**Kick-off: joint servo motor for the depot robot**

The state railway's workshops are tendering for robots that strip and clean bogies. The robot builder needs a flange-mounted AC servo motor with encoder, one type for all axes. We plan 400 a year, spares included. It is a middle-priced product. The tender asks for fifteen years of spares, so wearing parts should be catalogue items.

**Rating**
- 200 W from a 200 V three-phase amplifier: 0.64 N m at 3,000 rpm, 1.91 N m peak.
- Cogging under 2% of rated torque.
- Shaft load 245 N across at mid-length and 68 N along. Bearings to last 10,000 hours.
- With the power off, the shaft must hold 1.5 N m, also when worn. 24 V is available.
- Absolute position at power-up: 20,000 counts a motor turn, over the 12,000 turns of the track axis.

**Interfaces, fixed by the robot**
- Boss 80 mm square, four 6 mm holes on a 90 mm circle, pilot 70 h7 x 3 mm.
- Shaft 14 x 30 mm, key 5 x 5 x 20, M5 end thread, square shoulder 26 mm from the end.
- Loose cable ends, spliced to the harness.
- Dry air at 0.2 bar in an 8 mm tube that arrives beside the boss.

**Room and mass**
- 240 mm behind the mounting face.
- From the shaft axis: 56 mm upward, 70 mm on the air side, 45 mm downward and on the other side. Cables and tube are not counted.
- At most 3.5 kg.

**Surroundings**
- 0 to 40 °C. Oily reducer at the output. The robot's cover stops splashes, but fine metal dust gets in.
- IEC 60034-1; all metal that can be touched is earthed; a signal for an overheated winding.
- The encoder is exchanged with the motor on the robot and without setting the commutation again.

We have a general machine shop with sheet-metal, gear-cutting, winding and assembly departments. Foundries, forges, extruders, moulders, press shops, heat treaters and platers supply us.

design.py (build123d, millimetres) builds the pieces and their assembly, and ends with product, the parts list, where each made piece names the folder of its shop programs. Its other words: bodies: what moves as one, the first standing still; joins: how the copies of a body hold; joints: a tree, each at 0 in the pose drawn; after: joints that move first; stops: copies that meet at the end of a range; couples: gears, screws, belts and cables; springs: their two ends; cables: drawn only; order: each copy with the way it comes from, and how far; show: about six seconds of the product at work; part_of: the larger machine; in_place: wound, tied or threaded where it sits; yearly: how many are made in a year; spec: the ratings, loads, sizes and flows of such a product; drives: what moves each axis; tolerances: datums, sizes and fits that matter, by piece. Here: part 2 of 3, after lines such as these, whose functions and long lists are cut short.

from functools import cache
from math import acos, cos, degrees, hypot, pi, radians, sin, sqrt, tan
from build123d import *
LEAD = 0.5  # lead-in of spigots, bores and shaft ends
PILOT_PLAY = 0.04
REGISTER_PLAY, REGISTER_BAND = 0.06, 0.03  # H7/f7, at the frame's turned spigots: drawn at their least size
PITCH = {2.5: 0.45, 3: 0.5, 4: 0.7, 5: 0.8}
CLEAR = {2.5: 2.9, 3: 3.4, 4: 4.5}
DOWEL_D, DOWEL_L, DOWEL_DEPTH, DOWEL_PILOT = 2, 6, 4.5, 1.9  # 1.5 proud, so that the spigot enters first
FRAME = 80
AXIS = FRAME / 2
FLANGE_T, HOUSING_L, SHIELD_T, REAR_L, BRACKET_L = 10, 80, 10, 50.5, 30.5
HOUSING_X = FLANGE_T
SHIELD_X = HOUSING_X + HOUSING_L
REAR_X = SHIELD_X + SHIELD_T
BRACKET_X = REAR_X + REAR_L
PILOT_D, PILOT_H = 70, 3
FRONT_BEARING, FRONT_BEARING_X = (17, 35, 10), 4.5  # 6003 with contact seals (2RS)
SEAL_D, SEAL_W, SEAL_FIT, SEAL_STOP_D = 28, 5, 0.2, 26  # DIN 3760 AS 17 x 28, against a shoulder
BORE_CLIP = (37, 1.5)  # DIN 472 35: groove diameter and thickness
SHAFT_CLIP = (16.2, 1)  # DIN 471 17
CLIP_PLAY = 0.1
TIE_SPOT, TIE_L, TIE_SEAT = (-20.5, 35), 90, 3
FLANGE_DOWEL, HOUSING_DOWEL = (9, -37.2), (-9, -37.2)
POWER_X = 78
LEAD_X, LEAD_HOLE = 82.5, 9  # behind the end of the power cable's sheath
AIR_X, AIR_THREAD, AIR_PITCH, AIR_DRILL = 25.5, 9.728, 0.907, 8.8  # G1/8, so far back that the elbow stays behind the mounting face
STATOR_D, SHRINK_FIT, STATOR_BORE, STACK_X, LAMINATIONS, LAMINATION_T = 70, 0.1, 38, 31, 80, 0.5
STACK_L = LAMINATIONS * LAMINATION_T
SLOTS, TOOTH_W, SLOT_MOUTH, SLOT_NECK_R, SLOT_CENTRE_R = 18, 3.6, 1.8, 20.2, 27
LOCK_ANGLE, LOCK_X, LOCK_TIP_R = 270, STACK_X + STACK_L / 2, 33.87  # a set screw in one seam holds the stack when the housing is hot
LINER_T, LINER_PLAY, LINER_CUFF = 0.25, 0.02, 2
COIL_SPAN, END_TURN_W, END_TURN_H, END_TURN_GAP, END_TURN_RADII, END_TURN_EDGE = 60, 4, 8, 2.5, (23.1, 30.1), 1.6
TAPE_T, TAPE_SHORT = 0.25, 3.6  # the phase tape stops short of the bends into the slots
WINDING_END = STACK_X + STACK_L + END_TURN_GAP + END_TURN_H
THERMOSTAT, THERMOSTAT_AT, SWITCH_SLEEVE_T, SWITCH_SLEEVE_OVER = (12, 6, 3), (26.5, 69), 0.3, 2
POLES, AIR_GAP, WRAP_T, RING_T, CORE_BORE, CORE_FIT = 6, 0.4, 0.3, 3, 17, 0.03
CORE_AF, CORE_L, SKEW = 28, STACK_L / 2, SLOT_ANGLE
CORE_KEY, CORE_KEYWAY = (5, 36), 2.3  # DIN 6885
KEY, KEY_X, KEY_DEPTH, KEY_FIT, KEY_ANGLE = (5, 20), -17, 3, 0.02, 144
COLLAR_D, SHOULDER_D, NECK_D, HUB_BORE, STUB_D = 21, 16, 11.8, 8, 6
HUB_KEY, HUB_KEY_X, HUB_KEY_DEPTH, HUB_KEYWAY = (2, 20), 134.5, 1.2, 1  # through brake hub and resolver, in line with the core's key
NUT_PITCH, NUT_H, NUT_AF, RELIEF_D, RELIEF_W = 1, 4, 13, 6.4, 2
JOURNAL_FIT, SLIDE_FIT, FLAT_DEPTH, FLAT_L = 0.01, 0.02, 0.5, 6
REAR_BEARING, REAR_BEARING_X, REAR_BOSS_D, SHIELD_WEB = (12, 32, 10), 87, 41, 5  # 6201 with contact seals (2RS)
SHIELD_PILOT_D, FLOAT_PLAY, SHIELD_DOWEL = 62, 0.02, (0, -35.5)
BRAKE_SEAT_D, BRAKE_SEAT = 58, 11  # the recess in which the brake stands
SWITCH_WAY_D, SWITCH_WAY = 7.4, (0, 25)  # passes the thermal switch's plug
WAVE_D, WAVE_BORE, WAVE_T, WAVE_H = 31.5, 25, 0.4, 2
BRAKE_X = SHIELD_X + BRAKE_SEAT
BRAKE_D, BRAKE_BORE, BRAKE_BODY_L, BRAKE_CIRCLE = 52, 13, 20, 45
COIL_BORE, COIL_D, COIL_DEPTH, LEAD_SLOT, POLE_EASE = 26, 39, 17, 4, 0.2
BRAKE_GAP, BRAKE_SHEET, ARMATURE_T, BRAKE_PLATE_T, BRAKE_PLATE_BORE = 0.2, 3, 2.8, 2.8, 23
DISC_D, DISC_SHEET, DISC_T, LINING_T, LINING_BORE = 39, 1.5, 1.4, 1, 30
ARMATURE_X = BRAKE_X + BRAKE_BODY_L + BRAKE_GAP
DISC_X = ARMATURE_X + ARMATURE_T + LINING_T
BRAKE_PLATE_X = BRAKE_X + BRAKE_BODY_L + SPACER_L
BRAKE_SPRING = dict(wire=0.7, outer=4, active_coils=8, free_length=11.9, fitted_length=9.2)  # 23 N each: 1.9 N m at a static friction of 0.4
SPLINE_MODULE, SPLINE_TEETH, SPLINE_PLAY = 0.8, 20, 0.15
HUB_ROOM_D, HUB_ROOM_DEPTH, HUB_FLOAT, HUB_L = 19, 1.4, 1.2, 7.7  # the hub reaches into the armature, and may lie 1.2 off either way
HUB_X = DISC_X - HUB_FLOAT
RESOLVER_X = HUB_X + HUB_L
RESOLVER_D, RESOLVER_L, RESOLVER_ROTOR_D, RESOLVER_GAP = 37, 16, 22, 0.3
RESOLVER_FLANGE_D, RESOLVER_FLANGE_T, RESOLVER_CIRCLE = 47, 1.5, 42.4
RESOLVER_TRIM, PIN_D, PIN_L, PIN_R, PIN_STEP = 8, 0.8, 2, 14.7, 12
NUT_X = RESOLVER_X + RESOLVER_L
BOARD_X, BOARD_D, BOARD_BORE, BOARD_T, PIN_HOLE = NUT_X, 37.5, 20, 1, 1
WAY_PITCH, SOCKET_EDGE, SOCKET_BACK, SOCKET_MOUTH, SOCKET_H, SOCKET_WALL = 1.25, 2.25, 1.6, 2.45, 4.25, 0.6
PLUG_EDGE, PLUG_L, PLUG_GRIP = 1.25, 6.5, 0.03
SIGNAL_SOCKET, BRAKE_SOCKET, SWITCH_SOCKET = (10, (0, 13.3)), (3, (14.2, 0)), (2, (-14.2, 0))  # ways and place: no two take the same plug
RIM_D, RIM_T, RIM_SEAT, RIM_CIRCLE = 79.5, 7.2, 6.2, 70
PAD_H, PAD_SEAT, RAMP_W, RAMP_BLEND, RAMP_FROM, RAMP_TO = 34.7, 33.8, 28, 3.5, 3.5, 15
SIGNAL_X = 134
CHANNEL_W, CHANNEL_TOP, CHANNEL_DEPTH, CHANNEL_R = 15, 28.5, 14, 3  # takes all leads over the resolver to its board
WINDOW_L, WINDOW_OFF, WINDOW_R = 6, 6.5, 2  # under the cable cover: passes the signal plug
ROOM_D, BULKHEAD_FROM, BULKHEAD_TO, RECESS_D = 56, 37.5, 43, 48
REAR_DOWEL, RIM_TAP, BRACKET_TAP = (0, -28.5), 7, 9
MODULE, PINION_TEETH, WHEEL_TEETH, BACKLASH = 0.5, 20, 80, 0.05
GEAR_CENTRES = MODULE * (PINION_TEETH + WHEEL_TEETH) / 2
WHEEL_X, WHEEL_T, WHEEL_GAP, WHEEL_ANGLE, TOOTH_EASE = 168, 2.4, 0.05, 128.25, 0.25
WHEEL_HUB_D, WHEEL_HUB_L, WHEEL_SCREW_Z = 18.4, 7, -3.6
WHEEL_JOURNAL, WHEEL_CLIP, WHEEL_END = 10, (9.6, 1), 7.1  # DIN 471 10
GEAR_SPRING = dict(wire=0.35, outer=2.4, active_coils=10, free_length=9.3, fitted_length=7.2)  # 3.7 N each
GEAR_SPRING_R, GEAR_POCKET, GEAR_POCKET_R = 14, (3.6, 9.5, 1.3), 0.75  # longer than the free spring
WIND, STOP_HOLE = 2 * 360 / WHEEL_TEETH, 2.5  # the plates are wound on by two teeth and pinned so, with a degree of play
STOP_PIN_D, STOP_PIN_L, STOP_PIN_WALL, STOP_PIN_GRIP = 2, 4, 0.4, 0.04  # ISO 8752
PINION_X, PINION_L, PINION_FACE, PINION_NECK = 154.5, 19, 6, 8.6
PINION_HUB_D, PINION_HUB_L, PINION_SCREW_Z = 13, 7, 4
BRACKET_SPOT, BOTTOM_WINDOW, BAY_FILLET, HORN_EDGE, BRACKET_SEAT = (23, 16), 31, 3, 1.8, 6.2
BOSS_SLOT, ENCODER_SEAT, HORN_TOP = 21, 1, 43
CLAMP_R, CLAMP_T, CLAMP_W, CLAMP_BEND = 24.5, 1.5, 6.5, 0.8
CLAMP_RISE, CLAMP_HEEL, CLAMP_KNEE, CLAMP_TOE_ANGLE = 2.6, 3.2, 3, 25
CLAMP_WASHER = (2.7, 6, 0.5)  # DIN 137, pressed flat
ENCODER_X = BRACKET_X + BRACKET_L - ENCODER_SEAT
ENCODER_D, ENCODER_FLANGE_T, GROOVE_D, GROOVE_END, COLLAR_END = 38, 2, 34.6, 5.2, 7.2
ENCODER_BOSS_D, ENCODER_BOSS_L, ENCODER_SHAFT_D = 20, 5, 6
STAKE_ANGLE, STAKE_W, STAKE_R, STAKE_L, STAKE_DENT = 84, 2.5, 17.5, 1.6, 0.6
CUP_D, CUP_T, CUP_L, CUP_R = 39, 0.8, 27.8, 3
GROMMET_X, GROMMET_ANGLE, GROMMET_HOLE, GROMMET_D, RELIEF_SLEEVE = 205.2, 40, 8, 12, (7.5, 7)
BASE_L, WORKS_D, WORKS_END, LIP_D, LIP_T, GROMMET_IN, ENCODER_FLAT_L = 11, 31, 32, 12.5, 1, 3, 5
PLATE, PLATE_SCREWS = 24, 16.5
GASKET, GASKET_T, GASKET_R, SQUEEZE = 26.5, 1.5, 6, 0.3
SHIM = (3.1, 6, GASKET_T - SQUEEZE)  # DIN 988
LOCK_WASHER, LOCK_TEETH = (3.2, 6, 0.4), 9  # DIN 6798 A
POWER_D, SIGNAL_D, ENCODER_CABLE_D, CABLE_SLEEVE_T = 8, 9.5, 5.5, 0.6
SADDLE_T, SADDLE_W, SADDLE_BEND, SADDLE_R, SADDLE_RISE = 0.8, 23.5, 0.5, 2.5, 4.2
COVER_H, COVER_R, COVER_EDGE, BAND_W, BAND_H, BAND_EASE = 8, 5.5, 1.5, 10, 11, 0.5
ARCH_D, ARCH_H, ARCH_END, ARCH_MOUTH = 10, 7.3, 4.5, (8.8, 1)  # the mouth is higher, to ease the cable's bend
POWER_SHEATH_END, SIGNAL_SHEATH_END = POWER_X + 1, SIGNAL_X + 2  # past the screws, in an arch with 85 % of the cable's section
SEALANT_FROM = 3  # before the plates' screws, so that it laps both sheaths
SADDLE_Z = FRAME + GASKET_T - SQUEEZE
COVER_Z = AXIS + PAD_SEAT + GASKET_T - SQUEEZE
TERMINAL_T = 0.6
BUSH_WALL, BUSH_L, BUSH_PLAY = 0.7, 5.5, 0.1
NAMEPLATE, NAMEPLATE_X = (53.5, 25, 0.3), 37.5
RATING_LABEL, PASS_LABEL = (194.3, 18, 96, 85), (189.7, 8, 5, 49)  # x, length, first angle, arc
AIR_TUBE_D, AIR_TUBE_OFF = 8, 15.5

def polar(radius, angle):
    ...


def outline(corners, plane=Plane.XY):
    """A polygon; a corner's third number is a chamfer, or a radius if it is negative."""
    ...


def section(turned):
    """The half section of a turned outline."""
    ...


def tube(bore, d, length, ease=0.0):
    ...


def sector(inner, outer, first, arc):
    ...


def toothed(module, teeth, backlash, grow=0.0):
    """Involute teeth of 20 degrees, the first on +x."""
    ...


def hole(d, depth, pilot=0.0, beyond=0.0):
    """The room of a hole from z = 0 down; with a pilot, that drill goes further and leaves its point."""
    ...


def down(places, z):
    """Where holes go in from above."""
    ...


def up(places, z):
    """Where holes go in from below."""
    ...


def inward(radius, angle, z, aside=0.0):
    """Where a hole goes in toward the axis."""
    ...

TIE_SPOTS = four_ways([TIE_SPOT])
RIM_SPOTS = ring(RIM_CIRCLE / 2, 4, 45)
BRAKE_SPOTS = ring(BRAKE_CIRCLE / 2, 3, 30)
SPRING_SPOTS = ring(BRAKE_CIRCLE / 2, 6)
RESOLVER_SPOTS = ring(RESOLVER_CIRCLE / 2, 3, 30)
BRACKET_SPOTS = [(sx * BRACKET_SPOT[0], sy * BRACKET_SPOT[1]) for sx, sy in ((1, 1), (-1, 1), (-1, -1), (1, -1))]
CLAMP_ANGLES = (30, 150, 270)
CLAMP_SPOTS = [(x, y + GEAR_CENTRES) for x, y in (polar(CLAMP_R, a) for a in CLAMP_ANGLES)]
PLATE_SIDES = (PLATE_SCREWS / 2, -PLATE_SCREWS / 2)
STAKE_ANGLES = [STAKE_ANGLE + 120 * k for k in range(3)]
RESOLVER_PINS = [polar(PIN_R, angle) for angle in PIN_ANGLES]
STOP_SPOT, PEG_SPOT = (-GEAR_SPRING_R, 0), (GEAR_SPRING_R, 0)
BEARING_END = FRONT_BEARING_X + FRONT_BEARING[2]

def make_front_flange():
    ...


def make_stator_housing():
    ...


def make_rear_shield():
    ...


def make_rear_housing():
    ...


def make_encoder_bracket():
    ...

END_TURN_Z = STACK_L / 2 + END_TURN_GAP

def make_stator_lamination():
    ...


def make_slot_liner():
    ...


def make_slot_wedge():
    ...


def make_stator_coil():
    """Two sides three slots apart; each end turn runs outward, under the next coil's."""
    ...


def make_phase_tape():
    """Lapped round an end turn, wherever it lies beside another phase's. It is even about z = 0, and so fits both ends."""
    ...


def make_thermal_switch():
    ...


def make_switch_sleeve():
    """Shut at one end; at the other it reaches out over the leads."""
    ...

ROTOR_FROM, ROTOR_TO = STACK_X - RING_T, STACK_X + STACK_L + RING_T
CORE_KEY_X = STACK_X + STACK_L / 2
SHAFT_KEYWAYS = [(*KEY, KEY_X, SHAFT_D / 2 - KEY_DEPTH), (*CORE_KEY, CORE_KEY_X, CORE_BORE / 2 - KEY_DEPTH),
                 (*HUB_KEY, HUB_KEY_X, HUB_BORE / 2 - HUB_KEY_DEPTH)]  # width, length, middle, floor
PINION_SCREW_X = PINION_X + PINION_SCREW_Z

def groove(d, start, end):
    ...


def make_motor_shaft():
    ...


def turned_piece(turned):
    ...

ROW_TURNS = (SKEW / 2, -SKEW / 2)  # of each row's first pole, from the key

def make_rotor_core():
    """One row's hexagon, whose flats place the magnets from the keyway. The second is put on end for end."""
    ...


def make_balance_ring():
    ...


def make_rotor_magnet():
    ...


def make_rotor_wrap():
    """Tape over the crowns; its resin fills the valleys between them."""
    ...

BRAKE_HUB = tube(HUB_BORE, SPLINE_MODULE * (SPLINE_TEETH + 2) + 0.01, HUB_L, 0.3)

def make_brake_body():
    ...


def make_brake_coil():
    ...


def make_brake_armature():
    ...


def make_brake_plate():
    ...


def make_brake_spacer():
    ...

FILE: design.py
def disc_spline():
    return toothed(SPLINE_MODULE, SPLINE_TEETH, -SPLINE_PLAY / 2, SPLINE_PLAY)


def make_brake_disc():
    with BuildPart() as disc:
        Cylinder(DISC_D / 2, DISC_T, align=(Align.CENTER, Align.CENTER, Align.MIN))
        extrude(disc_spline(), DISC_T, mode=Mode.SUBTRACT)
    return disc.part


def make_brake_lining():
    return turned_piece(tube(LINING_BORE, DISC_D, LINING_T))


def make_brake_hub():
    with BuildPart() as hub:
        extrude(toothed(SPLINE_MODULE, SPLINE_TEETH, SPLINE_PLAY / 2), HUB_L)
        revolve(section(BRAKE_HUB), Axis.Z, mode=Mode.INTERSECT)
        Box(HUB_BORE / 2 + HUB_KEYWAY, HUB_KEY[0], HUB_L, align=(Align.MIN, Align.CENTER, Align.MIN), mode=Mode.SUBTRACT)
    return hub.part


def coil_spring(sizes):
    return turned_piece(tube(sizes["outer"] - 2 * sizes["wire"], sizes["outer"], sizes["fitted_length"]))


def make_brake_spring():
    return coil_spring(BRAKE_SPRING)


# ---------------------------------------------------------------- resolver
RESOLVER_SEAT = REAR_X + BULKHEAD_TO - RESOLVER_X


def make_resolver_stator():
    bore, case, flange_end = RESOLVER_ROTOR_D + 2 * RESOLVER_GAP, RESOLVER_D - PILOT_PLAY, RESOLVER_SEAT + RESOLVER_FLANGE_T
    with BuildPart() as stator:
        revolve(section([(bore, 3.5), (bore + 2, 3.5), (bore + 2, 0, -1.5), (case - 3, 0, -1.5), (case - 3, 3.5), (case, 3.5, LEAD), (case, RESOLVER_SEAT),
                         (RESOLVER_FLANGE_D, RESOLVER_SEAT), (RESOLVER_FLANGE_D, flange_end), (case - 3, flange_end), (case - 3, RESOLVER_L, -1.5),
                         (bore + 2, RESOLVER_L, -1.5), (bore + 2, flange_end), (bore, flange_end)]), Axis.Z)
        with BuildSketch(Plane.XY.offset(RESOLVER_SEAT)):
            for k in range(3):
                SlotArc(Edge.make_three_point_arc(*[polar(RESOLVER_CIRCLE / 2, 30 + 120 * k + a) for a in (-RESOLVER_TRIM, 0, RESOLVER_TRIM)]), 2.7)
        extrude(amount=RESOLVER_FLANGE_T, mode=Mode.SUBTRACT)
        with Locations(down(RESOLVER_PINS, RESOLVER_L + PIN_L)):
            add(hole(PIN_D, PIN_L + 0.5))
    return stator.part


def make_resolver_rotor():
    """Its keyway marks its electrical zero."""
    d = RESOLVER_ROTOR_D
    with BuildPart() as rotor:
        revolve(section([(HUB_BORE, 0, 0.3), (14, 0), (14, 1), (d - 2, 1, -1), (d - 2, 3.5), (d, 3.5), (d, RESOLVER_L - 3.5), (d - 2, RESOLVER_L - 3.5),
                         (d - 2, RESOLVER_L - 1, -1), (14, RESOLVER_L - 1), (14, RESOLVER_L), (HUB_BORE, RESOLVER_L, 0.3)]), Axis.Z)
        Box(HUB_BORE / 2 + HUB_KEYWAY, HUB_KEY[0], RESOLVER_L, align=(Align.MIN, Align.CENTER, Align.MIN), mode=Mode.SUBTRACT)
    return rotor.part


def make_connection_board():
    with BuildPart() as board:
        with BuildSketch():
            Circle(BOARD_D / 2)
            Circle(BOARD_BORE / 2, mode=Mode.SUBTRACT)
            with Locations(RESOLVER_PINS):
                Circle(PIN_HOLE / 2, mode=Mode.SUBTRACT)
        extrude(amount=BOARD_T)
    return board.part


PLUG_FROM, PLUG_H = SOCKET_WALL - SOCKET_BACK, SOCKET_H - 2 * SOCKET_WALL


def plug_width(ways):
    return WAY_PITCH * (ways - 1) + 2 * PLUG_EDGE


def make_socket(ways):
    with BuildPart() as socket:
        with Locations((0, -SOCKET_BACK, 0)):
            Box(WAY_PITCH * (ways - 1) + 2 * SOCKET_EDGE, SOCKET_BACK + SOCKET_MOUTH, SOCKET_H, align=(Align.CENTER, Align.MIN, Align.MIN))
        with Locations((0, PLUG_FROM, SOCKET_H / 2)):
            Box(plug_width(ways), PLUG_L, PLUG_H, align=(Align.CENTER, Align.MIN, Align.CENTER), mode=Mode.SUBTRACT)
    return socket.part


def make_plug(ways):
    with BuildPart() as plug:
        with Locations((0, PLUG_FROM, SOCKET_H / 2)):
            Box(plug_width(ways), PLUG_L, PLUG_H + PLUG_GRIP, align=(Align.CENTER, Align.MIN, Align.CENTER))
        chamfer(plug.edges().group_by(Axis.Y)[0], 0.3)
    return plug.part


# ---------------------------------------------------------------- encoder gearing
PINION_D, WHEEL_D = MODULE * (PINION_TEETH + 2), MODULE * (WHEEL_TEETH + 2)
PINION_OUTSIDE = [(PINION_HUB_D, 0, 0.3), (PINION_HUB_D, PINION_HUB_L), (PINION_NECK, PINION_HUB_L), (PINION_NECK, PINION_L - PINION_FACE),
                  (PINION_D, PINION_L - PINION_FACE), (PINION_D, PINION_L, 0.3)]
WHEEL_CLIP_Z = 2 * WHEEL_T + 2 * WHEEL_GAP
WHEEL_OUTSIDE = [(WHEEL_HUB_D, -WHEEL_HUB_L, LEAD), (WHEEL_HUB_D, 0), (WHEEL_D, 0, TOOTH_EASE), (WHEEL_D, WHEEL_T, TOOTH_EASE),
                 (WHEEL_JOURNAL - PILOT_PLAY, WHEEL_T), (WHEEL_JOURNAL - PILOT_PLAY, WHEEL_END, 0.2)]
WHEEL_GROOVE = (WHEEL_CLIP[0], WHEEL_CLIP_Z, WHEEL_CLIP_Z + WHEEL_CLIP[1] + CLIP_PLAY)
SPRUNG_WHEEL = tube(WHEEL_JOURNAL, WHEEL_D, WHEEL_T, TOOTH_EASE)


def gear_pockets(turn, z):
    """The plates' pockets lie over each other when the springs go in; winding sets them off, and the springs turn one plate against the other."""
    with BuildSketch(Plane.XY.offset(z)) as sketch:
        with PolarLocations(GEAR_SPRING_R, 2, 90 + turn):
            RectangleRounded(*GEAR_POCKET[:2], GEAR_POCKET_R)
    return sketch.sketch


def tooth_gaps(teeth, z):
    with BuildSketch(Plane.XY.offset(z)) as sketch:
        Circle(MODULE * (teeth + 6) / 2)
        add(toothed(MODULE, teeth, BACKLASH, 0), mode=Mode.SUBTRACT)
    return sketch.sketch


def make_pinion():
    with BuildPart() as pinion:
        revolve(section([(STUB_D, 0, 0.3), *PINION_OUTSIDE, (STUB_D, PINION_L)]), Axis.Z)
        extrude(tooth_gaps(PINION_TEETH, PINION_L - PINION_FACE), PINION_FACE, mode=Mode.SUBTRACT)
        with Locations(inward(PINION_HUB_D / 2, 0, PINION_SCREW_Z)):
            add(hole(3, PINION_HUB_D / 2), mode=Mode.SUBTRACT)
    return pinion.part


def make_fixed_wheel():
    with BuildPart() as wheel:
        revolve(section([(ENCODER_SHAFT_D, -WHEEL_HUB_L, 0.3), *WHEEL_OUTSIDE, (ENCODER_SHAFT_D, WHEEL_END, 0.3)]), Axis.Z)
        revolve(groove(*WHEEL_GROOVE), Axis.Z, mode=Mode.SUBTRACT)
        extrude(tooth_gaps(WHEEL_TEETH, 0), WHEEL_T, mode=Mode.SUBTRACT)
        extrude(gear_pockets(WIND / 2, WHEEL_T), -GEAR_POCKET[2], mode=Mode.SUBTRACT)
        with Locations(down([STOP_SPOT], WHEEL_T)):
            add(hole(STOP_PIN_D, WHEEL_T), mode=Mode.SUBTRACT)
        with Locations(inward(WHEEL_HUB_D / 2, 0, WHEEL_SCREW_Z)):
            add(hole(3, WHEEL_HUB_D / 2), mode=Mode.SUBTRACT)
    return wheel.part


def make_sprung_wheel():
    with BuildPart() as wheel:
        revolve(section(SPRUNG_WHEEL), Axis.Z)
        extrude(tooth_gaps(WHEEL_TEETH, 0), WHEEL_T, mode=Mode.SUBTRACT)
        extrude(gear_pockets(-WIND / 2, 0), GEAR_POCKET[2], mode=Mode.SUBTRACT)
        with Locations(down([STOP_SPOT, PEG_SPOT], WHEEL_T)):
            add(hole(STOP_HOLE, WHEEL_T), mode=Mode.SUBTRACT)
    return wheel.part


def make_gear_spring():
    return coil_spring(GEAR_SPRING)


# ---------------------------------------------------------------- encoder
CUP_X, CUP_BORE = ENCODER_X + COLLAR_END, CUP_D - 2 * CUP_T
WHEEL_SCREW_X = WHEEL_X + WHEEL_SCREW_Z


def make_encoder_base():
    """Flange and works in one; the cable is anchored in the works, and the cover's dents catch in the three notches."""
    with BuildPart() as base:
        revolve(section([(0, -ENCODER_BOSS_L), (ENCODER_BOSS_D, -ENCODER_BOSS_L, 0.3), (ENCODER_BOSS_D, 0), (ENCODER_D - PILOT_PLAY, 0, 0.2), (ENCODER_D - PILOT_PLAY, COLLAR_END),
                         (CUP_BORE - 0.1, COLLAR_END), (CUP_BORE - 0.1, BASE_L, 0.3), (WORKS_D, BASE_L), (WORKS_D, WORKS_END), (0, WORKS_END)]), Axis.Z)
        with Locations(up([(0, 0)], -ENCODER_BOSS_L)):
            add([hole(LIP_D, LIP_T), hole(ENCODER_SHAFT_D + PILOT_PLAY, ENCODER_BOSS_L + BASE_L + 0.05)], mode=Mode.SUBTRACT)
        revolve(groove(GROOVE_D, ENCODER_FLANGE_T, GROOVE_END), Axis.Z, mode=Mode.SUBTRACT)
        with BuildSketch():
            with PolarLocations(STAKE_R + STAKE_W, 3, STAKE_ANGLE):
                SlotOverall(2 * STAKE_W, STAKE_W)
        extrude(amount=COLLAR_END + STAKE_L, mode=Mode.SUBTRACT)
    return base.part


def make_encoder_shaft():
    tip, d = WHEEL_X - WHEEL_HUB_L - ENCODER_X, ENCODER_SHAFT_D - 0.01
    with BuildPart() as shaft:
        revolve(section([(0, tip), (d, tip, LEAD), (d, BASE_L), (0, BASE_L)]), Axis.Z)
        with Locations((ENCODER_SHAFT_D / 2 - FLAT_DEPTH, 0, WHEEL_SCREW_X - ENCODER_X)):
            Box(2, ENCODER_SHAFT_D, ENCODER_FLAT_L, align=(Align.MIN, Align.CENTER, Align.CENTER), mode=Mode.SUBTRACT)
    return shaft.part


def make_encoder_cover():
    dent, wall = STAKE_DENT, CUP_BORE / 2
    with BuildPart() as cover:
        revolve(section([(CUP_BORE, 0), (CUP_D, 0), (CUP_D, CUP_L, -CUP_R), (0, CUP_L), (0, CUP_L - CUP_T), (CUP_BORE, CUP_L - CUP_T, CUP_T - CUP_R)]), Axis.Z)
        with Locations(inward(CUP_D / 2, GROMMET_ANGLE, GROMMET_X - CUP_X)):
            add(hole(GROMMET_HOLE, 3), mode=Mode.SUBTRACT)
        for angle in STAKE_ANGLES:
            across = Plane.XZ.rotated((0, 0, angle))
            extrude(outline([(wall - 1, 0), (wall + 2, 0), (wall + 2, STAKE_L), (wall - 1, STAKE_L)], across), STAKE_W / 2 - 0.2, both=True, mode=Mode.SUBTRACT)
            extrude(outline([(wall - dent, 0), (wall - dent + CUP_T, 0), (wall + CUP_T, STAKE_L), (wall, STAKE_L)], across), STAKE_W / 2 - 0.2, both=True)
    return cover.part


def make_grommet():
    """About the cover's axis, as it sits on the curved wall; a sleeve rises from its rim and eases the cable's bend."""
    bore, wall, (sleeve_d, sleeve_l) = ENCODER_CABLE_D, CUP_D / 2, RELIEF_SLEEVE
    with BuildPart() as grommet:
        revolve(section([(bore, wall - GROMMET_IN), (GROMMET_D - 1.5, wall - GROMMET_IN, -0.8), (GROMMET_D, wall - 1), (GROMMET_D, wall + 2, -1.2), (sleeve_d, wall + 2),
                         (sleeve_d - 1, wall + sleeve_l, -0.3), (bore, wall + sleeve_l)]), Axis.Z)
        with BuildPart(mode=Mode.SUBTRACT):
            with BuildSketch(Plane.YZ):
                Circle(wall)
                Circle(wall - CUP_T, mode=Mode.SUBTRACT)
            extrude(amount=GROMMET_D, both=True)
            Cylinder(GROMMET_HOLE / 2, 2 * CUP_D, mode=Mode.SUBTRACT)
    return grommet.part


def film(length, first, arc):
    with BuildPart() as label:
        extrude(sector(CUP_D / 2, CUP_D / 2 + 0.1, first, arc), length)
    return label.part


def strip(middle, thickness, radius, plane):
    """The section of a bent strip, from its middle line and inner radius."""
    with BuildSketch(plane) as sketch:
        with BuildLine():
            FilletPolyline(*middle, radius=radius + thickness / 2)
        trace(line_width=thickness)
    return sketch.sketch


CLAMP_DROP = CLAMP_RISE - (ENCODER_FLANGE_T - ENCODER_SEAT)
CLAMP_LINE = [(CLAMP_HEEL + CLAMP_T / 2, -CLAMP_RISE), (CLAMP_HEEL + CLAMP_T / 2, CLAMP_T / 2), (-CLAMP_KNEE, CLAMP_T / 2),
              (-CLAMP_KNEE - (CLAMP_DROP + CLAMP_T / 2 * (1 - cos(radians(CLAMP_TOE_ANGLE)))) / tan(radians(CLAMP_TOE_ANGLE)), CLAMP_T / 2 * cos(radians(CLAMP_TOE_ANGLE)) - CLAMP_DROP)]


def make_encoder_clamp():
    """A strap clamp: the heel stands on the bracket, and 0.15 N m on the screw puts 115 N on the encoder's flange."""
    with BuildPart() as clamp:
        extrude(strip(CLAMP_LINE, CLAMP_T, CLAMP_BEND, Plane.XZ), CLAMP_W / 2, both=True)
        with Locations(down([(0, 0)], CLAMP_T)):
            add(hole(CLEAR[2.5], CLAMP_T), mode=Mode.SUBTRACT)
    return clamp.part


# ---------------------------------------------------------------- cable exits
PLATE_SPOTS = [(0, side) for side in PLATE_SIDES]


def make_gasket():
    with BuildPart() as gasket:
        with BuildSketch():
            RectangleRounded(GASKET, GASKET, GASKET_R)
            with Locations((WINDOW_OFF, 0)):
                SlotOverall(CHANNEL_W - 1, WINDOW_L, rotation=90, mode=Mode.SUBTRACT)
            with Locations(PLATE_SPOTS):
                Circle(SHIM[1] / 2 + 0.1, mode=Mode.SUBTRACT)
        extrude(amount=GASKET_T)
    return gasket.part


def make_bush(d, length):
    bore = d - 2 * BUSH_WALL
    return turned_piece([(bore, 0, -0.3), (d - BUSH_PLAY, 0), (d - BUSH_PLAY, -length, 0.3), (bore, -length, -0.3)])


def make_cable_clamp():
    inner = POWER_D / 2
    outer = inner + SADDLE_T
    with BuildPart() as clamp:
        with BuildSketch(Plane.YZ) as across:
            Rectangle(SADDLE_W, SADDLE_T, align=(Align.CENTER, Align.MIN))
            Rectangle(2 * outer, SADDLE_RISE, align=(Align.CENTER, Align.MIN))
            Rectangle(2 * inner, SADDLE_RISE, align=(Align.CENTER, Align.MIN), mode=Mode.SUBTRACT)
            with Locations((0, SADDLE_RISE)):
                add(sector(inner, outer, 0, 180))
            fillet([v for v in across.vertices() if abs(abs(v.X) - outer) + abs(v.Y - SADDLE_T) < 0.01], SADDLE_BEND)
            fillet([v for v in across.vertices() if abs(abs(v.X) - inner) + abs(v.Y) < 0.01], SADDLE_BEND + SADDLE_T)
        extrude(amount=PLATE / 2, both=True)
        fillet(clamp.edges().filter_by(Axis.Z).group_by(Axis.Y)[0] + clamp.edges().filter_by(Axis.Z).group_by(Axis.Y)[-1], SADDLE_R)
        with Locations(down(PLATE_SPOTS, SADDLE_T)):
            add(hole(CLEAR[3], SADDLE_T), mode=Mode.SUBTRACT)
    return clamp.part


def arch(d, height, end):
    """The room under a cable plate: round above and at its far end, open toward -x."""
    with BuildPart() as room:
        with BuildSketch():
            with Locations((end - PLATE / 2, 0)):
                SlotCenterToCenter(PLATE, d)
        extrude(amount=height)
        fillet(room.edges().group_by(Axis.Z)[-1], d / 2 - 0.01)
    return room.part


def make_power_sealant():
    """Fills the clamp's arch and the room under its bends, round the sheath's end and the bare cores."""
    height = SADDLE_RISE + POWER_D / 2
    with BuildPart() as plug:
        add(arch(POWER_D, height, PLATE / 2))
        Box(PLATE, POWER_D + 2 * (SADDLE_BEND + SADDLE_T), SADDLE_T, align=(Align.CENTER, Align.CENTER, Align.MIN))
        with Locations((-SEALANT_FROM, 0, SQUEEZE)):
            Box(PLATE / 2 - 1 + SEALANT_FROM, PLATE, height, align=(Align.MIN, Align.CENTER, Align.MIN), mode=Mode.INTERSECT)
        add(make_cable_clamp(), mode=Mode.SUBTRACT)
    return plug.part


def make_signal_sealant():
    """Fills the cover's arch round the sheath's end and the bare cores."""
    with BuildPart() as plug:
        add(arch(ARCH_D, ARCH_H, ARCH_END))
        with Locations((-SEALANT_FROM, 0, SQUEEZE)):
            Box(PLATE, PLATE, ARCH_H, align=(Align.MIN, Align.CENTER, Align.MIN), mode=Mode.INTERSECT)
    return plug.part


def make_cable_cover():
    with BuildPart() as cover:
        with BuildSketch():
            RectangleRounded(PLATE, PLATE, COVER_R)
        extrude(amount=COVER_H)
        fillet(cover.edges().group_by(Axis.Z)[-1], COVER_EDGE)
        half = BAND_W / 2
        extrude(outline([(-half, 0), (half, 0), (half, BAND_H, BAND_EASE), (-half, BAND_H, BAND_EASE)], Plane.YZ), PLATE / 2, both=True)
        add(arch(ARCH_D, ARCH_H, ARCH_END), mode=Mode.SUBTRACT)
        add(arch(ARCH_D, ARCH_MOUTH[0], ARCH_MOUTH[1] - PLATE / 2), mode=Mode.SUBTRACT)
        with Locations(down(PLATE_SPOTS, COVER_H)):
            add(hole(CLEAR[3], COVER_H), mode=Mode.SUBTRACT)
    return cover.part


def make_nameplate():
    with BuildPart() as plate:
        with BuildSketch():
            RectangleRounded(*NAMEPLATE[:2], 1.5)
        extrude(amount=NAMEPLATE[2])
    return plate.part


SLEEVE_FROM, SLEEVE_TO, SLEEVE_D = 4, 15.3, 5.2
CAP_DEPTH, FLUTES, FLUTE_W, FLUTE_DEPTH, FLUTE_FROM = 24, 12, 0.8, 0.2, 10


def make_earth_terminal():
    with BuildPart() as terminal:
        with BuildSketch():
            Circle(2.75)
            Rectangle(SLEEVE_FROM + 1, 3, align=(Align.MIN, Align.CENTER))
            Circle(1.6, mode=Mode.SUBTRACT)
        extrude(amount=TERMINAL_T)
        with BuildSketch(Plane.YZ.offset(SLEEVE_FROM - 0.6)):
            with Locations((0, SLEEVE_D / 2)):
                Circle(SLEEVE_D / 2 - 0.6)
            with Locations((0, 0.8)):
                Rectangle(2, 1)
        extrude(amount=0.6)
        with BuildSketch(Plane.YZ.offset(SLEEVE_FROM)):
            Rectangle(4, 2)
        extrude(amount=2, mode=Mode.SUBTRACT)
        with BuildSketch(Plane.YZ.offset(SLEEVE_FROM)):
            with Locations((0, SLEEVE_D / 2)):
                Circle(1.7)
        extrude(amount=5)
    return terminal.part


def make_terminal_sleeve():
    length = SLEEVE_TO - SLEEVE_FROM
    return turned_piece([(3.4, 0), (SLEEVE_D - 0.4, 0, 0.3), (SLEEVE_D - 0.4, 3), (SLEEVE_D, 3.5), (SLEEVE_D, length), (4, length), (3.4, 6)])


def make_splice_cap():
    outside, inside = [(10.8, 0), (10.6, 17, -8), (8.2, 22, -8), (7.8, 27, -2.5)], [(0, 27), (0, CAP_DEPTH), (2, CAP_DEPTH), (8.8, 14), (9.2, 0)]
    with BuildPart() as cap:
        revolve(section(outside + inside), Axis.Z)
        with BuildSketch(Plane.XY.offset(FLUTE_FROM)):
            with PolarLocations(5, FLUTES):
                Rectangle(3.5, FLUTE_W)
        extrude(amount=CAP_DEPTH + 2 - FLUTE_FROM, mode=Mode.SUBTRACT)
        revolve(section([(d - 2 * FLUTE_DEPTH, *rest) for d, *rest in outside] + inside), Axis.Z)
    return cap.part


# ---------------------------------------------------------------- air inlet: banjo elbow G1/8 for an 8 mm tube
BANJO_D, BANJO_FROM, BANJO_TO, STUD_D, SOCKET_D, SOCKET_FROM, SOCKET_END = 16, 3, 20.5, 10, 15, 10, 20


def make_elbow_stud():
    with BuildPart() as stud:
        revolve(section([(5, -5), (AIR_THREAD, -5, 0.6), (AIR_THREAD, 0), (14, 0), (14, BANJO_FROM), (STUD_D, BANJO_FROM), (STUD_D, BANJO_TO), (0, BANJO_TO), (0, BANJO_TO - 1.5), (5, BANJO_TO - 1.5)]), Axis.Z)
        with BuildSketch(Plane.XY.offset(BANJO_TO)):
            RegularPolygon(6, 6, major_radius=False, rotation=12)
        extrude(amount=3)
        with Locations(inward(STUD_D, 180, AIR_TUBE_OFF)):
            add(hole(5, STUD_D), mode=Mode.SUBTRACT)
    return stud.part


def make_elbow_body():
    with BuildPart() as body:
        revolve(section([(0, BANJO_FROM), (BANJO_D, BANJO_FROM), (BANJO_D, BANJO_TO, -1.2), (0, BANJO_TO)]), Axis.Z)
        with Locations(inward(0, 180, AIR_TUBE_OFF)):
            add(turned_piece([(0, 0), (9.8, 0), (9.8, SOCKET_FROM), (SOCKET_D - 1, SOCKET_FROM, -0.6), (SOCKET_D, 15), (SOCKET_D, SOCKET_END), (0, SOCKET_END)]))
        with Locations(down([(0, 0)], BANJO_TO)):
            add(hole(STUD_D, BANJO_TO), mode=Mode.SUBTRACT)
        with Locations(inward(SOCKET_END, 180, AIR_TUBE_OFF)):
            add([hole(12, 5), hole(AIR_TUBE_D, SOCKET_END - 9), hole(5, SOCKET_END)], mode=Mode.SUBTRACT)
    return body.part


def make_elbow_ring():
    return turned_piece([(10, -5), (12, -5), (12, 0), (SOCKET_D - 0.4, 0), (SOCKET_D - 0.4, 2, -0.6), (10, 2)])


def make_elbow_collar():
    return turned_piece([(AIR_TUBE_D + 0.2, -5), (10, -5), (10, 1.2), (14.4, 1.2, -0.4), (14.4, 3.4, -0.6), (AIR_TUBE_D + 0.2, 3.4)])


def make_air_tube():
    with BuildPart() as hose:
        with BuildLine(Plane.XZ):
            straight = Line((0, 0), (0, 16.5))
            rise = JernArc(straight @ 1, straight % 1, 55, 13)
            JernArc(rise @ 1, rise % 1, 110, -20)
        with BuildSketch():
            Circle(AIR_TUBE_D / 2)
            Circle(2.5, mode=Mode.SUBTRACT)
        sweep()
    return hose.part


# ---------------------------------------------------------------- standard parts
@cache
def make_cap_screw(d, length):
    head = {2.5: 4.5, 3: 5.5, 4: 7}[d]
    with BuildPart() as screw:
        revolve(section([(0, -length), (d, -length, 0.12 * d), (d, 0), (head, 0), (head, d, 0.1 * d), (0, d)]), Axis.Z)
        with BuildSketch(Plane.XY.offset(d)):
            RegularPolygon({2.5: 2, 3: 2.5, 4: 3}[d] / 2, 6, major_radius=False)
        extrude(amount=-0.55 * d, mode=Mode.SUBTRACT)
    return screw.part


@cache
def make_pan_screw(d, length):
    head, height = {2.5: (5, 2.1), 3: (5.6, 2.4)}[d]
    with BuildPart() as screw:
        revolve(section([(0, -length), (d, -length, 0.12 * d), (d, 0), (head, 0), (head, height, -0.6 * height), (0, height)]), Axis.Z)
        with BuildSketch(Plane.XY.offset(height)):
            for angle in (20, 110):
                Rectangle(0.55 * head, 0.22 * d, rotation=angle)
        extrude(amount=-0.6 * height, mode=Mode.SUBTRACT)
    return screw.part


@cache
def make_set_screw(length):
    with BuildPart() as screw:
        revolve(section([(0, -length), (3, -length, 0.36), (3, 0), (0, 0)]), Axis.Z)
        with BuildSketch():
            RegularPolygon(0.75, 6, major_radius=False)
        extrude(amount=-0.39 * length, mode=Mode.SUBTRACT)
    return screw.part


def make_shaft_nut():
    with BuildPart() as nut:
        with BuildSketch():
            RegularPolygon(NUT_AF / 2, 6, major_radius=False)
        extrude(amount=NUT_H)
        revolve(section([(HUB_BORE, 0), (NUT_AF, 0), (NUT_AF + 2.5, 1), (NUT_AF + 2.5, NUT_H - 1), (NUT_AF, NUT_H), (HUB_BORE, NUT_H)]), Axis.Z, mode=Mode.INTERSECT)
    return nut.part


def inner_ring_d(bore, d):
    return bore + 0.32 * (d - bore)


def raceway(d, width, sunk, way):
    """A ring's side toward the balls, with their track."""
    return [(d, width / 2 - way * width / 4), (d - 2 * sunk, width / 2, -width / 3), (d, width / 2 + way * width / 4)]


@cache
def make_inner_ring(bore, d, width):
    land = inner_ring_d(bore, d)
    return turned_piece([(bore, 0, 0.3), (land, 0), *raceway(land, width, width / 8, 1), (land, width), (bore, width, 0.3)])


@cache
def make_outer_ring(bore, d, width):
    """With its balls and seals."""
    gap, shield = inner_ring_d(bore, d) + 0.06, d - 0.3 * (d - bore)
    return turned_piece([(gap, 0.3), (shield, 0.3), (shield, 0), (d, 0, 0.3), (d, width, 0.3), (shield, width), (shield, width - 0.3), (gap, width - 0.3),
                         *raceway(gap, width, width / 8, -1)])


def make_circlip(groove_d, thickness, width):
    """width: how far it stands out from the groove's floor; negative in a bore."""
    floor = groove_d / 2
    with BuildPart() as clip:
        with BuildSketch():
            add(sector(*sorted((floor, floor + width)), 100, 340))
            with Locations([polar(floor + 0.75 * width, a) for a in (90 - 10 - degrees(0.7 * abs(width) / floor), 90 + 10 + degrees(0.7 * abs(width) / floor))]):
                Circle(0.7 * abs(width))
                Circle(0.3 * abs(width), mode=Mode.SUBTRACT)
        extrude(amount=thickness)
    return clip.part


def make_lock_washer():
    """Pressed flat; its teeth bite into both faces."""
    bore, d, thickness = LOCK_WASHER
    with BuildPart() as washer:
        with BuildSketch():
            Circle(d / 2)
            Circle(bore / 2, mode=Mode.SUBTRACT)
            with PolarLocations(d / 2, LOCK_TEETH):
                Rectangle(1.4, 0.3, mode=Mode.SUBTRACT)
        extrude(amount=thickness)
    return washer.part


def make_wave_washer():
    """Three waves, as fitted between bearing and brake."""
    rise = (WAVE_H - WAVE_T) / 2
    rims = [Edge.make_spline([(*polar(d / 2, a), rise * (1 + cos(radians(3 * a)))) for a in range(0, 360, 10)], periodic=True) for d in (WAVE_BORE, WAVE_D)]
    with BuildPart() as washer:
        add(Solid.extrude(Face.make_surface_from_curves(*rims), (0, 0, WAVE_T)))
    return washer.part


def make_shaft_seal():
    """Its open side and sprung lip face the robot's reducer; a second lip faces the bearing."""
    bore = FRONT_BEARING[0]
    return turned_piece([(SEAL_D - 3, 0), (SEAL_D + SEAL_FIT, 0, 0.3), (SEAL_D + SEAL_FIT, SEAL_W, 0.3), (bore - 0.1, SEAL_W), (bore + 1.5, SEAL_W - 1.2), (bore - 0.2, 1.6),
                         (bore + 1, 0.8), (bore + 3.5, 0.8), (bore + 3.5, SEAL_W - 1.5), (SEAL_D - 3, SEAL_W - 1.5)])


def make_key(width, length):
    with BuildPart() as key:
        with BuildSketch():
            SlotOverall(length, width)
        extrude(amount=width)
    return key.part


def make_dowel():
    return turned_piece([(0, 0), (DOWEL_D, 0, 0.2), (DOWEL_D, DOWEL_L, 0.2), (0, DOWEL_L)])


def make_stop_pin():
    """Slotted, and sprung shut by its hole."""
    with BuildPart() as pin:
        revolve(section(tube(STOP_PIN_D - 2 * STOP_PIN_WALL, STOP_PIN_D + STOP_PIN_GRIP, STOP_PIN_L, 0.15)), Axis.Z, 350)
    return pin.part


# ---------------------------------------------------------------- places
def on_motor(x, spot=(0, 0), turn=0):
    return Plane((x, spot[0], AXIS + spot[1]), x_dir=(0, 1, 0), z_dir=(1, 0, 0)).location * Rot(0, 0, turn)

def on_encoder(x, spot=(0, 0), turn=0):
    return on_motor(x, (spot[0], spot[1] + GEAR_CENTRES), turn)


def toward(start, end):
    return Plane(start, z_dir=Vector(end) - Vector(start)).location


ROTOR = on_motor(0, turn=KEY_ANGLE)
# Each plate of the wheel is turned until its flanks meet the pinion's.
TAKE_UP = degrees(BACKLASH / (MODULE * WHEEL_TEETH / 2))
WHEEL = on_encoder(WHEEL_X, turn=WHEEL_ANGLE)
ELBOW = Plane((AIR_X, AXIS, AXIS), x_dir=(1, 0, 0), z_dir=(0, 1, 0)).location
SPLICE_CAPS = [((-13, 87, 5.4), (-11, 114, 5.4)), ((-3, 81, 16.6), (14, 102, 16.6)), ((0, 76, 5.4), (16, 96, 5.4)), ((12, 74, 16.6), (37, 83, 16.6))]
SOCKET_X = BOARD_X + BOARD_T
# Seen from the rotor's key: each row's half of the core, the second turned end for end.
CORE_HALVES = [Pos(0, 0, STACK_X), Location((0, 0, STACK_X + STACK_L), (180, 0, 0))]
END_TURN_XS = [STACK_X + STACK_L / 2 + side * (END_TURN_Z + END_TURN_H / 2) for side in (-1, 1)]
SWITCH = on_motor(WINDING_END + TAPE_T + SWITCH_SLEEVE_T, polar(*THERMOSTAT_AT), THERMOSTAT_AT[1])
CLAMP_TOP = BRACKET_X + BRACKET_L + CLAMP_RISE + CLAMP_T
SADDLE_TOP = SADDLE_Z + SADDLE_T
PLATE_SEATS = [(POWER_X, FRAME), (SIGNAL_X, AXIS + PAD_SEAT)]
SADDLE_SEATS = [(POWER_X, PLATE_SIDES[0], SADDLE_TOP + TERMINAL_T), (POWER_X, PLATE_SIDES[1], SADDLE_TOP)]
EARTH_SEATS = [(POWER_X, y, FRAME - LOCK_WASHER[2]) for y in PLATE_SIDES]

if __name__ == "__main__":
    lamination, liner, wedge, coil, magnet = make_stator_lamination(), make_slot_liner(), make_slot_wedge(), make_stator_coil(), make_rotor_magnet()
    balance_ring, brake_spring, spacer, lining, gear_spring = make_balance_ring(), make_brake_spring(), make_brake_spacer(), make_brake_lining(), make_gear_spring()
    clamp, gasket, dowel, splice_cap, core, tape = make_encoder_clamp(), make_gasket(), make_dowel(), make_splice_cap(), make_rotor_core(), make_phase_tape()
    shim, lock_washer, clamp_washer = turned_piece(tube(*SHIM)), make_lock_washer(), turned_piece(tube(*CLAMP_WASHER))
    slot_angles = [360 / SLOTS * k for k in range(SLOTS)]
    assembly = Compound(children=[
        on_motor(0) * make_front_flange(),  # Front flange-1
        on_motor(HOUSING_X) * make_stator_housing(),  # Stator housing-1
        on_motor(SHIELD_X) * make_rear_shield(),  # Rear shield-1
        on_motor(REAR_X) * make_rear_housing(),  # Rear housing-1
        on_motor(BRACKET_X) * make_encoder_bracket(),  # Encoder bracket-1
        *[on_motor(SHIELD_X + TIE_SEAT, spot) * make_cap_screw(4, TIE_L) for spot in TIE_SPOTS],  # Tie screw
        *[on_motor(REAR_X + RIM_SEAT, spot) * make_cap_screw(4, 12) for spot in RIM_SPOTS],  # Housing screw
        *[on_motor(BRACKET_X + BRACKET_SEAT, spot) * make_cap_screw(4, 14) for spot in BRACKET_SPOTS],  # Bracket screw
        *[on_motor(x - DOWEL_DEPTH, spot) * dowel for x, spot in ((HOUSING_X, FLANGE_DOWEL), (SHIELD_X, HOUSING_DOWEL), (REAR_X, SHIELD_DOWEL), (BRACKET_X, REAR_DOWEL))],  # Dowel
        *[on_motor(STACK_X + k * LAMINATION_T) * lamination for k in range(LAMINATIONS)],  # Stator lamination
        *[on_motor(STACK_X - LINER_CUFF, turn=a) * liner for a in slot_angles],  # Slot liner
        *[on_motor(STACK_X - LINER_CUFF, turn=a) * wedge for a in slot_angles],  # Slot wedge
        *[on_motor(STACK_X + STACK_L / 2, turn=a) * coil for a in slot_angles[::2]],  # Stator coil
        *[on_motor(x, turn=a) * tape for a in slot_angles[::2] for x in END_TURN_XS],  # Phase tape
        SWITCH * make_thermal_switch(),  # Thermal switch-1
        SWITCH * make_switch_sleeve(),  # Switch sleeve-1
        on_motor(LOCK_X) * inward(LOCK_TIP_R + 6, LOCK_ANGLE, 0) * make_set_screw(6),  # Stator screw-1
        ROTOR * make_motor_shaft(),  # Motor shaft-1
        ROTOR * inward(SHAFT_KEYWAYS[0][3], 0, KEY_X) * make_key(*KEY),  # Output key-1
        ROTOR * inward(SHAFT_KEYWAYS[1][3], 0, CORE_KEY_X) * make_key(*CORE_KEY),  # Core key-1
        *[ROTOR * half * core for half in CORE_HALVES],  # Rotor core
        *[on_motor(x) * balance_ring for x in (ROTOR_FROM, ROTOR_TO - RING_T)],  # Balance ring
        *[on_motor(STACK_X + row * CORE_L, turn=KEY_ANGLE + turn + 360 / POLES * k) * magnet for row, turn in enumerate(ROW_TURNS) for k in range(POLES)],  # Rotor magnet
        on_motor(STACK_X, turn=KEY_ANGLE) * make_rotor_wrap(),  # Rotor wrap-1
        on_motor(FRONT_BEARING_X) * make_inner_ring(*FRONT_BEARING),  # Front bearing inner ring-1
        on_motor(FRONT_BEARING_X) * make_outer_ring(*FRONT_BEARING),  # Front bearing outer ring-1
        on_motor(BEARING_END) * make_circlip(*BORE_CLIP, -3.4),  # Bore circlip-1
        on_motor(FRONT_BEARING_X - SHAFT_CLIP[1]) * make_circlip(*SHAFT_CLIP, 2.3),  # Shaft circlip-1
        on_motor(-PILOT_H) * make_shaft_seal(),  # Shaft seal-1
        on_motor(REAR_BEARING_X) * make_inner_ring(*REAR_BEARING),  # Rear bearing inner ring-1
        on_motor(REAR_BEARING_X) * make_outer_ring(*REAR_BEARING),  # Rear bearing outer ring-1
        on_motor(REAR_BEARING_X + REAR_BEARING[2]) * make_wave_washer(),  # Wave washer-1
        on_motor(BRAKE_X) * make_brake_body(),  # Brake body-1
        on_motor(BRAKE_X + BRAKE_BODY_L - COIL_DEPTH) * make_brake_coil(),  # Brake coil-1
        *[on_motor(ARMATURE_X - BRAKE_SPRING["fitted_length"], spot) * brake_spring for spot in SPRING_SPOTS],  # Brake spring
        *[on_motor(BRAKE_X + BRAKE_BODY_L, spot) * spacer for spot in BRAKE_SPOTS],  # Brake spacer
        on_motor(ARMATURE_X) * make_brake_armature(),  # Brake armature-1
        ROTOR * inward(SHAFT_KEYWAYS[2][3], 0, HUB_KEY_X) * make_key(*HUB_KEY),  # Hub key-1
        on_motor(HUB_X, turn=KEY_ANGLE) * make_brake_hub(),  # Brake hub-1
        on_motor(DISC_X, turn=KEY_ANGLE) * make_brake_disc(),  # Brake disc-1
        *[on_motor(x) * lining for x in (DISC_X - LINING_T, DISC_X + DISC_T)],  # Brake lining
        on_motor(BRAKE_PLATE_X) * make_brake_plate(),  # Brake plate-1
        *[on_motor(BRAKE_PLATE_X + BRAKE_PLATE_T, spot) * make_cap_screw(3, 35) for spot in BRAKE_SPOTS],  # Brake screw
        on_motor(RESOLVER_X) * make_resolver_stator(),  # Resolver stator-1
        on_motor(RESOLVER_X, turn=KEY_ANGLE) * make_resolver_rotor(),  # Resolver rotor-1
        *[on_motor(REAR_X + BULKHEAD_TO + RESOLVER_FLANGE_T, spot) * make_cap_screw(2.5, 6) for spot in RESOLVER_SPOTS],  # Resolver screw
        on_motor(NUT_X) * make_shaft_nut(),  # Shaft nut-1
        on_motor(BOARD_X) * make_connection_board(),  # Connection board-1
        on_motor(SOCKET_X, SIGNAL_SOCKET[1]) * make_socket(SIGNAL_SOCKET[0]),  # Signal socket-1
        on_motor(SOCKET_X, SIGNAL_SOCKET[1]) * make_plug(SIGNAL_SOCKET[0]),  # Signal plug-1
        on_motor(SOCKET_X, BRAKE_SOCKET[1]) * make_socket(BRAKE_SOCKET[0]),  # Brake socket-1
        on_motor(SOCKET_X, BRAKE_SOCKET[1]) * make_plug(BRAKE_SOCKET[0]),  # Brake plug-1
        on_motor(SOCKET_X, SWITCH_SOCKET[1]) * make_socket(SWITCH_SOCKET[0]),  # Switch socket-1
        on_motor(SOCKET_X, SWITCH_SOCKET[1]) * make_plug(SWITCH_SOCKET[0]),  # Switch plug-1
        on_motor(PINION_X, turn=KEY_ANGLE) * make_pinion(),  # Pinion-1
        ROTOR * inward(STUB_D / 2 - FLAT_DEPTH + 4, 0, PINION_SCREW_X) * make_set_screw(4),  # Pinion screw-1
        WHEEL * Rot(0, 0, -TAKE_UP) * make_fixed_wheel(),  # Fixed wheel-1
        WHEEL * Location((0, 0, WHEEL_T + WHEEL_GAP), (0, 0, TAKE_UP)) * make_sprung_wheel(),  # Sprung wheel-1
        *[WHEEL * Rot(0, 0, a) * Location((GEAR_SPRING_R, GEAR_SPRING["fitted_length"] / 2, WHEEL_T + WHEEL_GAP / 2), (90, 0, 0)) * gear_spring for a in (90, 270)],  # Gear spring
        on_encoder(WHEEL_X + WHEEL_CLIP_Z) * make_circlip(*WHEEL_CLIP, 1.8),  # Wheel circlip-1
        WHEEL * Rot(0, 0, -TAKE_UP) * Pos(*STOP_SPOT, 0) * make_stop_pin(),  # Stop pin-1
        WHEEL * inward(ENCODER_SHAFT_D / 2 - FLAT_DEPTH + 6, 0, WHEEL_SCREW_Z) * make_set_screw(6),  # Wheel screw-1
        on_encoder(ENCODER_X) * make_encoder_base(),  # Encoder base-1
        on_encoder(ENCODER_X, turn=WHEEL_ANGLE) * make_encoder_shaft(),  # Encoder shaft-1
        on_encoder(CUP_X) * make_encoder_cover(),  # Encoder cover-1
        on_encoder(GROMMET_X) * inward(0, GROMMET_ANGLE, 0) * make_grommet(),  # Grommet-1
        on_encoder(RATING_LABEL[0]) * film(*RATING_LABEL[1:]),  # Rating label-1
        on_encoder(PASS_LABEL[0]) * film(*PASS_LABEL[1:]),  # Inspection label-1
        *[on_motor(BRACKET_X + BRACKET_L + CLAMP_RISE, spot, a) * clamp for spot, a in zip(CLAMP_SPOTS, CLAMP_ANGLES)],  # Encoder clamp
        *[on_motor(CLAMP_TOP, spot) * clamp_washer for spot in CLAMP_SPOTS],  # Clamp washer
        *[on_motor(CLAMP_TOP + CLAMP_WASHER[2], spot) * make_pan_screw(2.5, 10) for spot in CLAMP_SPOTS],  # Clamp screw
        *[Location((x, 0, z)) * gasket for x, z in PLATE_SEATS],  # Gasket
        *[Location((x, y, z)) * shim for x, z in PLATE_SEATS for y in PLATE_SIDES],  # Gasket stop
        Location((LEAD_X, 0, FRAME)) * make_bush(LEAD_HOLE, BUSH_L),  # Lead bush-1
        on_motor(BRAKE_X, SWITCH_WAY) * make_bush(SWITCH_WAY_D, BRAKE_SEAT - SHIELD_WEB),  # Shield bush-1
        Location((POWER_X, 0, SADDLE_Z)) * make_cable_clamp(),  # Cable clamp-1
        Location((POWER_X, PLATE_SIDES[0], SADDLE_TOP)) * make_earth_terminal(),  # Earth terminal-1
        Location((POWER_X + SLEEVE_FROM, PLATE_SIDES[0], SADDLE_TOP + SLEEVE_D / 2), (0, 90, 0)) * make_terminal_sleeve(),  # Terminal sleeve-1
        *[Location(at) * lock_washer for at in EARTH_SEATS + SADDLE_SEATS],  # Lock washer
        *[Location((x, y, z + LOCK_WASHER[2])) * make_pan_screw(3, 8) for x, y, z in SADDLE_SEATS],  # Saddle screw
        Location((POWER_X, 0, SADDLE_Z)) * make_power_sealant(),  # Power sealant-1
        Location((SIGNAL_X, 0, COVER_Z)) * make_signal_sealant(),  # Signal sealant-1
        Location((SIGNAL_X, 0, COVER_Z)) * make_cable_cover(),  # Cable cover-1
        *[Location((SIGNAL_X, y, COVER_Z + COVER_H)) * make_pan_screw(3, 16) for y in PLATE_SIDES],  # Cover screw
        Location((NAMEPLATE_X, 0, FRAME)) * make_nameplate(),  # Nameplate-1
        ELBOW * make_elbow_stud(),  # Elbow stud-1
        ELBOW * make_elbow_body(),  # Elbow body-1
        ELBOW * inward(SOCKET_END, 180, AIR_TUBE_OFF) * make_elbow_ring(),  # Elbow ring-1
        ELBOW * inward(SOCKET_END + 2, 180, AIR_TUBE_OFF) * make_elbow_collar(),  # Elbow collar-1
        ELBOW * inward(9, 180, AIR_TUBE_OFF) * make_air_tube(),  # Air tube-1
        *[toward(*ends) * splice_cap for ends in SPLICE_CAPS],  # Splice cap
    ])


# ---------------------------------------------------------------- product
def made(folder, material, finish, **more):
    return {"folder": folder, "material": material, "finish": finish, **more}


def bought(name, material, finish, grams=None, **more):
    return {"bought": name, "material": material, "finish": finish, **({"grams": grams} if grams else {}), **more}


def thread(d, start, end, male=False, pitch=None):
    return {"male": male, "d": d, "pitch": pitch or PITCH[d], "from": list(start), "to": list(end)}


def spigot(register, z):
    return {"at": [(register - REGISTER_PLAY) / 2, 0, z], "size": [0, REGISTER_BAND]}


def copies(name, count):
    return [f"{name}-{k + 1}" for k in range(count)]


def cable(d, finish, *points, first=None, last=None):
    """A cable on the frame through these points; at each it heads from the one before to the one after."""
    at = [Vector(p) for p in points]
    ways = [(at[k] - at[max(k - 1, 0)]).normalized() if k == len(at) - 1 else
            (at[k + 1] - at[k]).normalized() + ((at[k] - at[k - 1]).normalized() if k else Vector()) for k in range(len(at))]
    ways[0], ways[-1] = Vector(first or ways[0]), Vector(last or ways[-1])
    return {"d": d, "finish": finish, "through": [["frame", [round(v, 1) for v in p], [round(v, 2) for v in w.normalized()]] for p, w in zip(at, ways)]}


def put(names, way, travel):
    return {"put": [names] if isinstance(names, str) else list(names), "from": list(way), "travel": travel}


def radial(angle):
    return (0, *(round(v, 4) for v in polar(1, angle)))


FRONT, REAR, ABOVE, SIDE = (-1, 0, 0), (1, 0, 0), (0, 0, 1), (0, 1, 0)
CAST, CHROMATE, BLACK, PHOSPHATED, BRIGHT = "#a29e99 sand-cast aluminium", "#d6cf9c zinc steel", "blackened steel", "#55575a steel", "steel"
RESOLVER = "brushless resolver, size 15, one speed, 7 V 10 kHz, bore 8 with keyway, six pins"
ENCODER = "absolute multi-turn encoder, 17 + 12 bit, SSI, 5 V 0.1 A, to 100 C, 38 mm servo flange, 6 mm shaft, with its cable"
ELBOW_UNIT = "push-in banjo elbow G1/8 for 8 mm tube"
TERMINAL = "insulated ring terminal R1.25-3, red"
SEALANT = "neutral-cure silicone sealant"
POWER_Z, SIGNAL_Z = SADDLE_Z + (SQUEEZE + SADDLE_RISE + POWER_D / 2) / 2, COVER_Z + (SQUEEZE + ARCH_H) / 2
LAMINATION_COPIES, LINERS, WEDGES, COILS = copies("Stator lamination", LAMINATIONS), copies("Slot liner", SLOTS), copies("Slot wedge", SLOTS), copies("Stator coil", SLOTS // 2)
TAPES, CORES, MAGNETS = copies("Phase tape", SLOTS), copies("Rotor core", 2), copies("Rotor magnet", 2 * POLES)
ENCODER_PARTS, PLUGGED = ["Encoder base-1", "Encoder cover-1", "Grommet-1", "Encoder shaft-1"], ("Signal", "Brake", "Switch")


def around(x, radius, angle, height=AXIS):
    y, z = polar(radius, angle)
    return x, y, height + z


def in_cap(k, depth):
    mouth, tip = map(Vector, SPLICE_CAPS[k])
    return mouth + (tip - mouth).normalized() * depth


DOWN, SHEATH = (0, 0, -1), "black rubber"
RED, WHITE, GREY, GREEN, BLUE, BROWN, ORANGE, DARK, YELLOW = (f"{colour} plastic" for colour in (
    "#c4203a", "#ececec", "#b9b9b9", "#0f8a5a", "#1a4fa0", "#5a3020", "#d8601c", "#1c1c1c", "#e0c020"))
LEAD_R, POWER_START, POWER_END = END_TURN_RADII[1] + 1, (POWER_SHEATH_END, 0, POWER_Z), (-16.5, 61, 19)
SLEEVED_D, SADDLE_FROM, COVER_FROM = POWER_D + 2 * CABLE_SLEEVE_T, POWER_X - PLATE / 2, SIGNAL_X - PLATE / 2
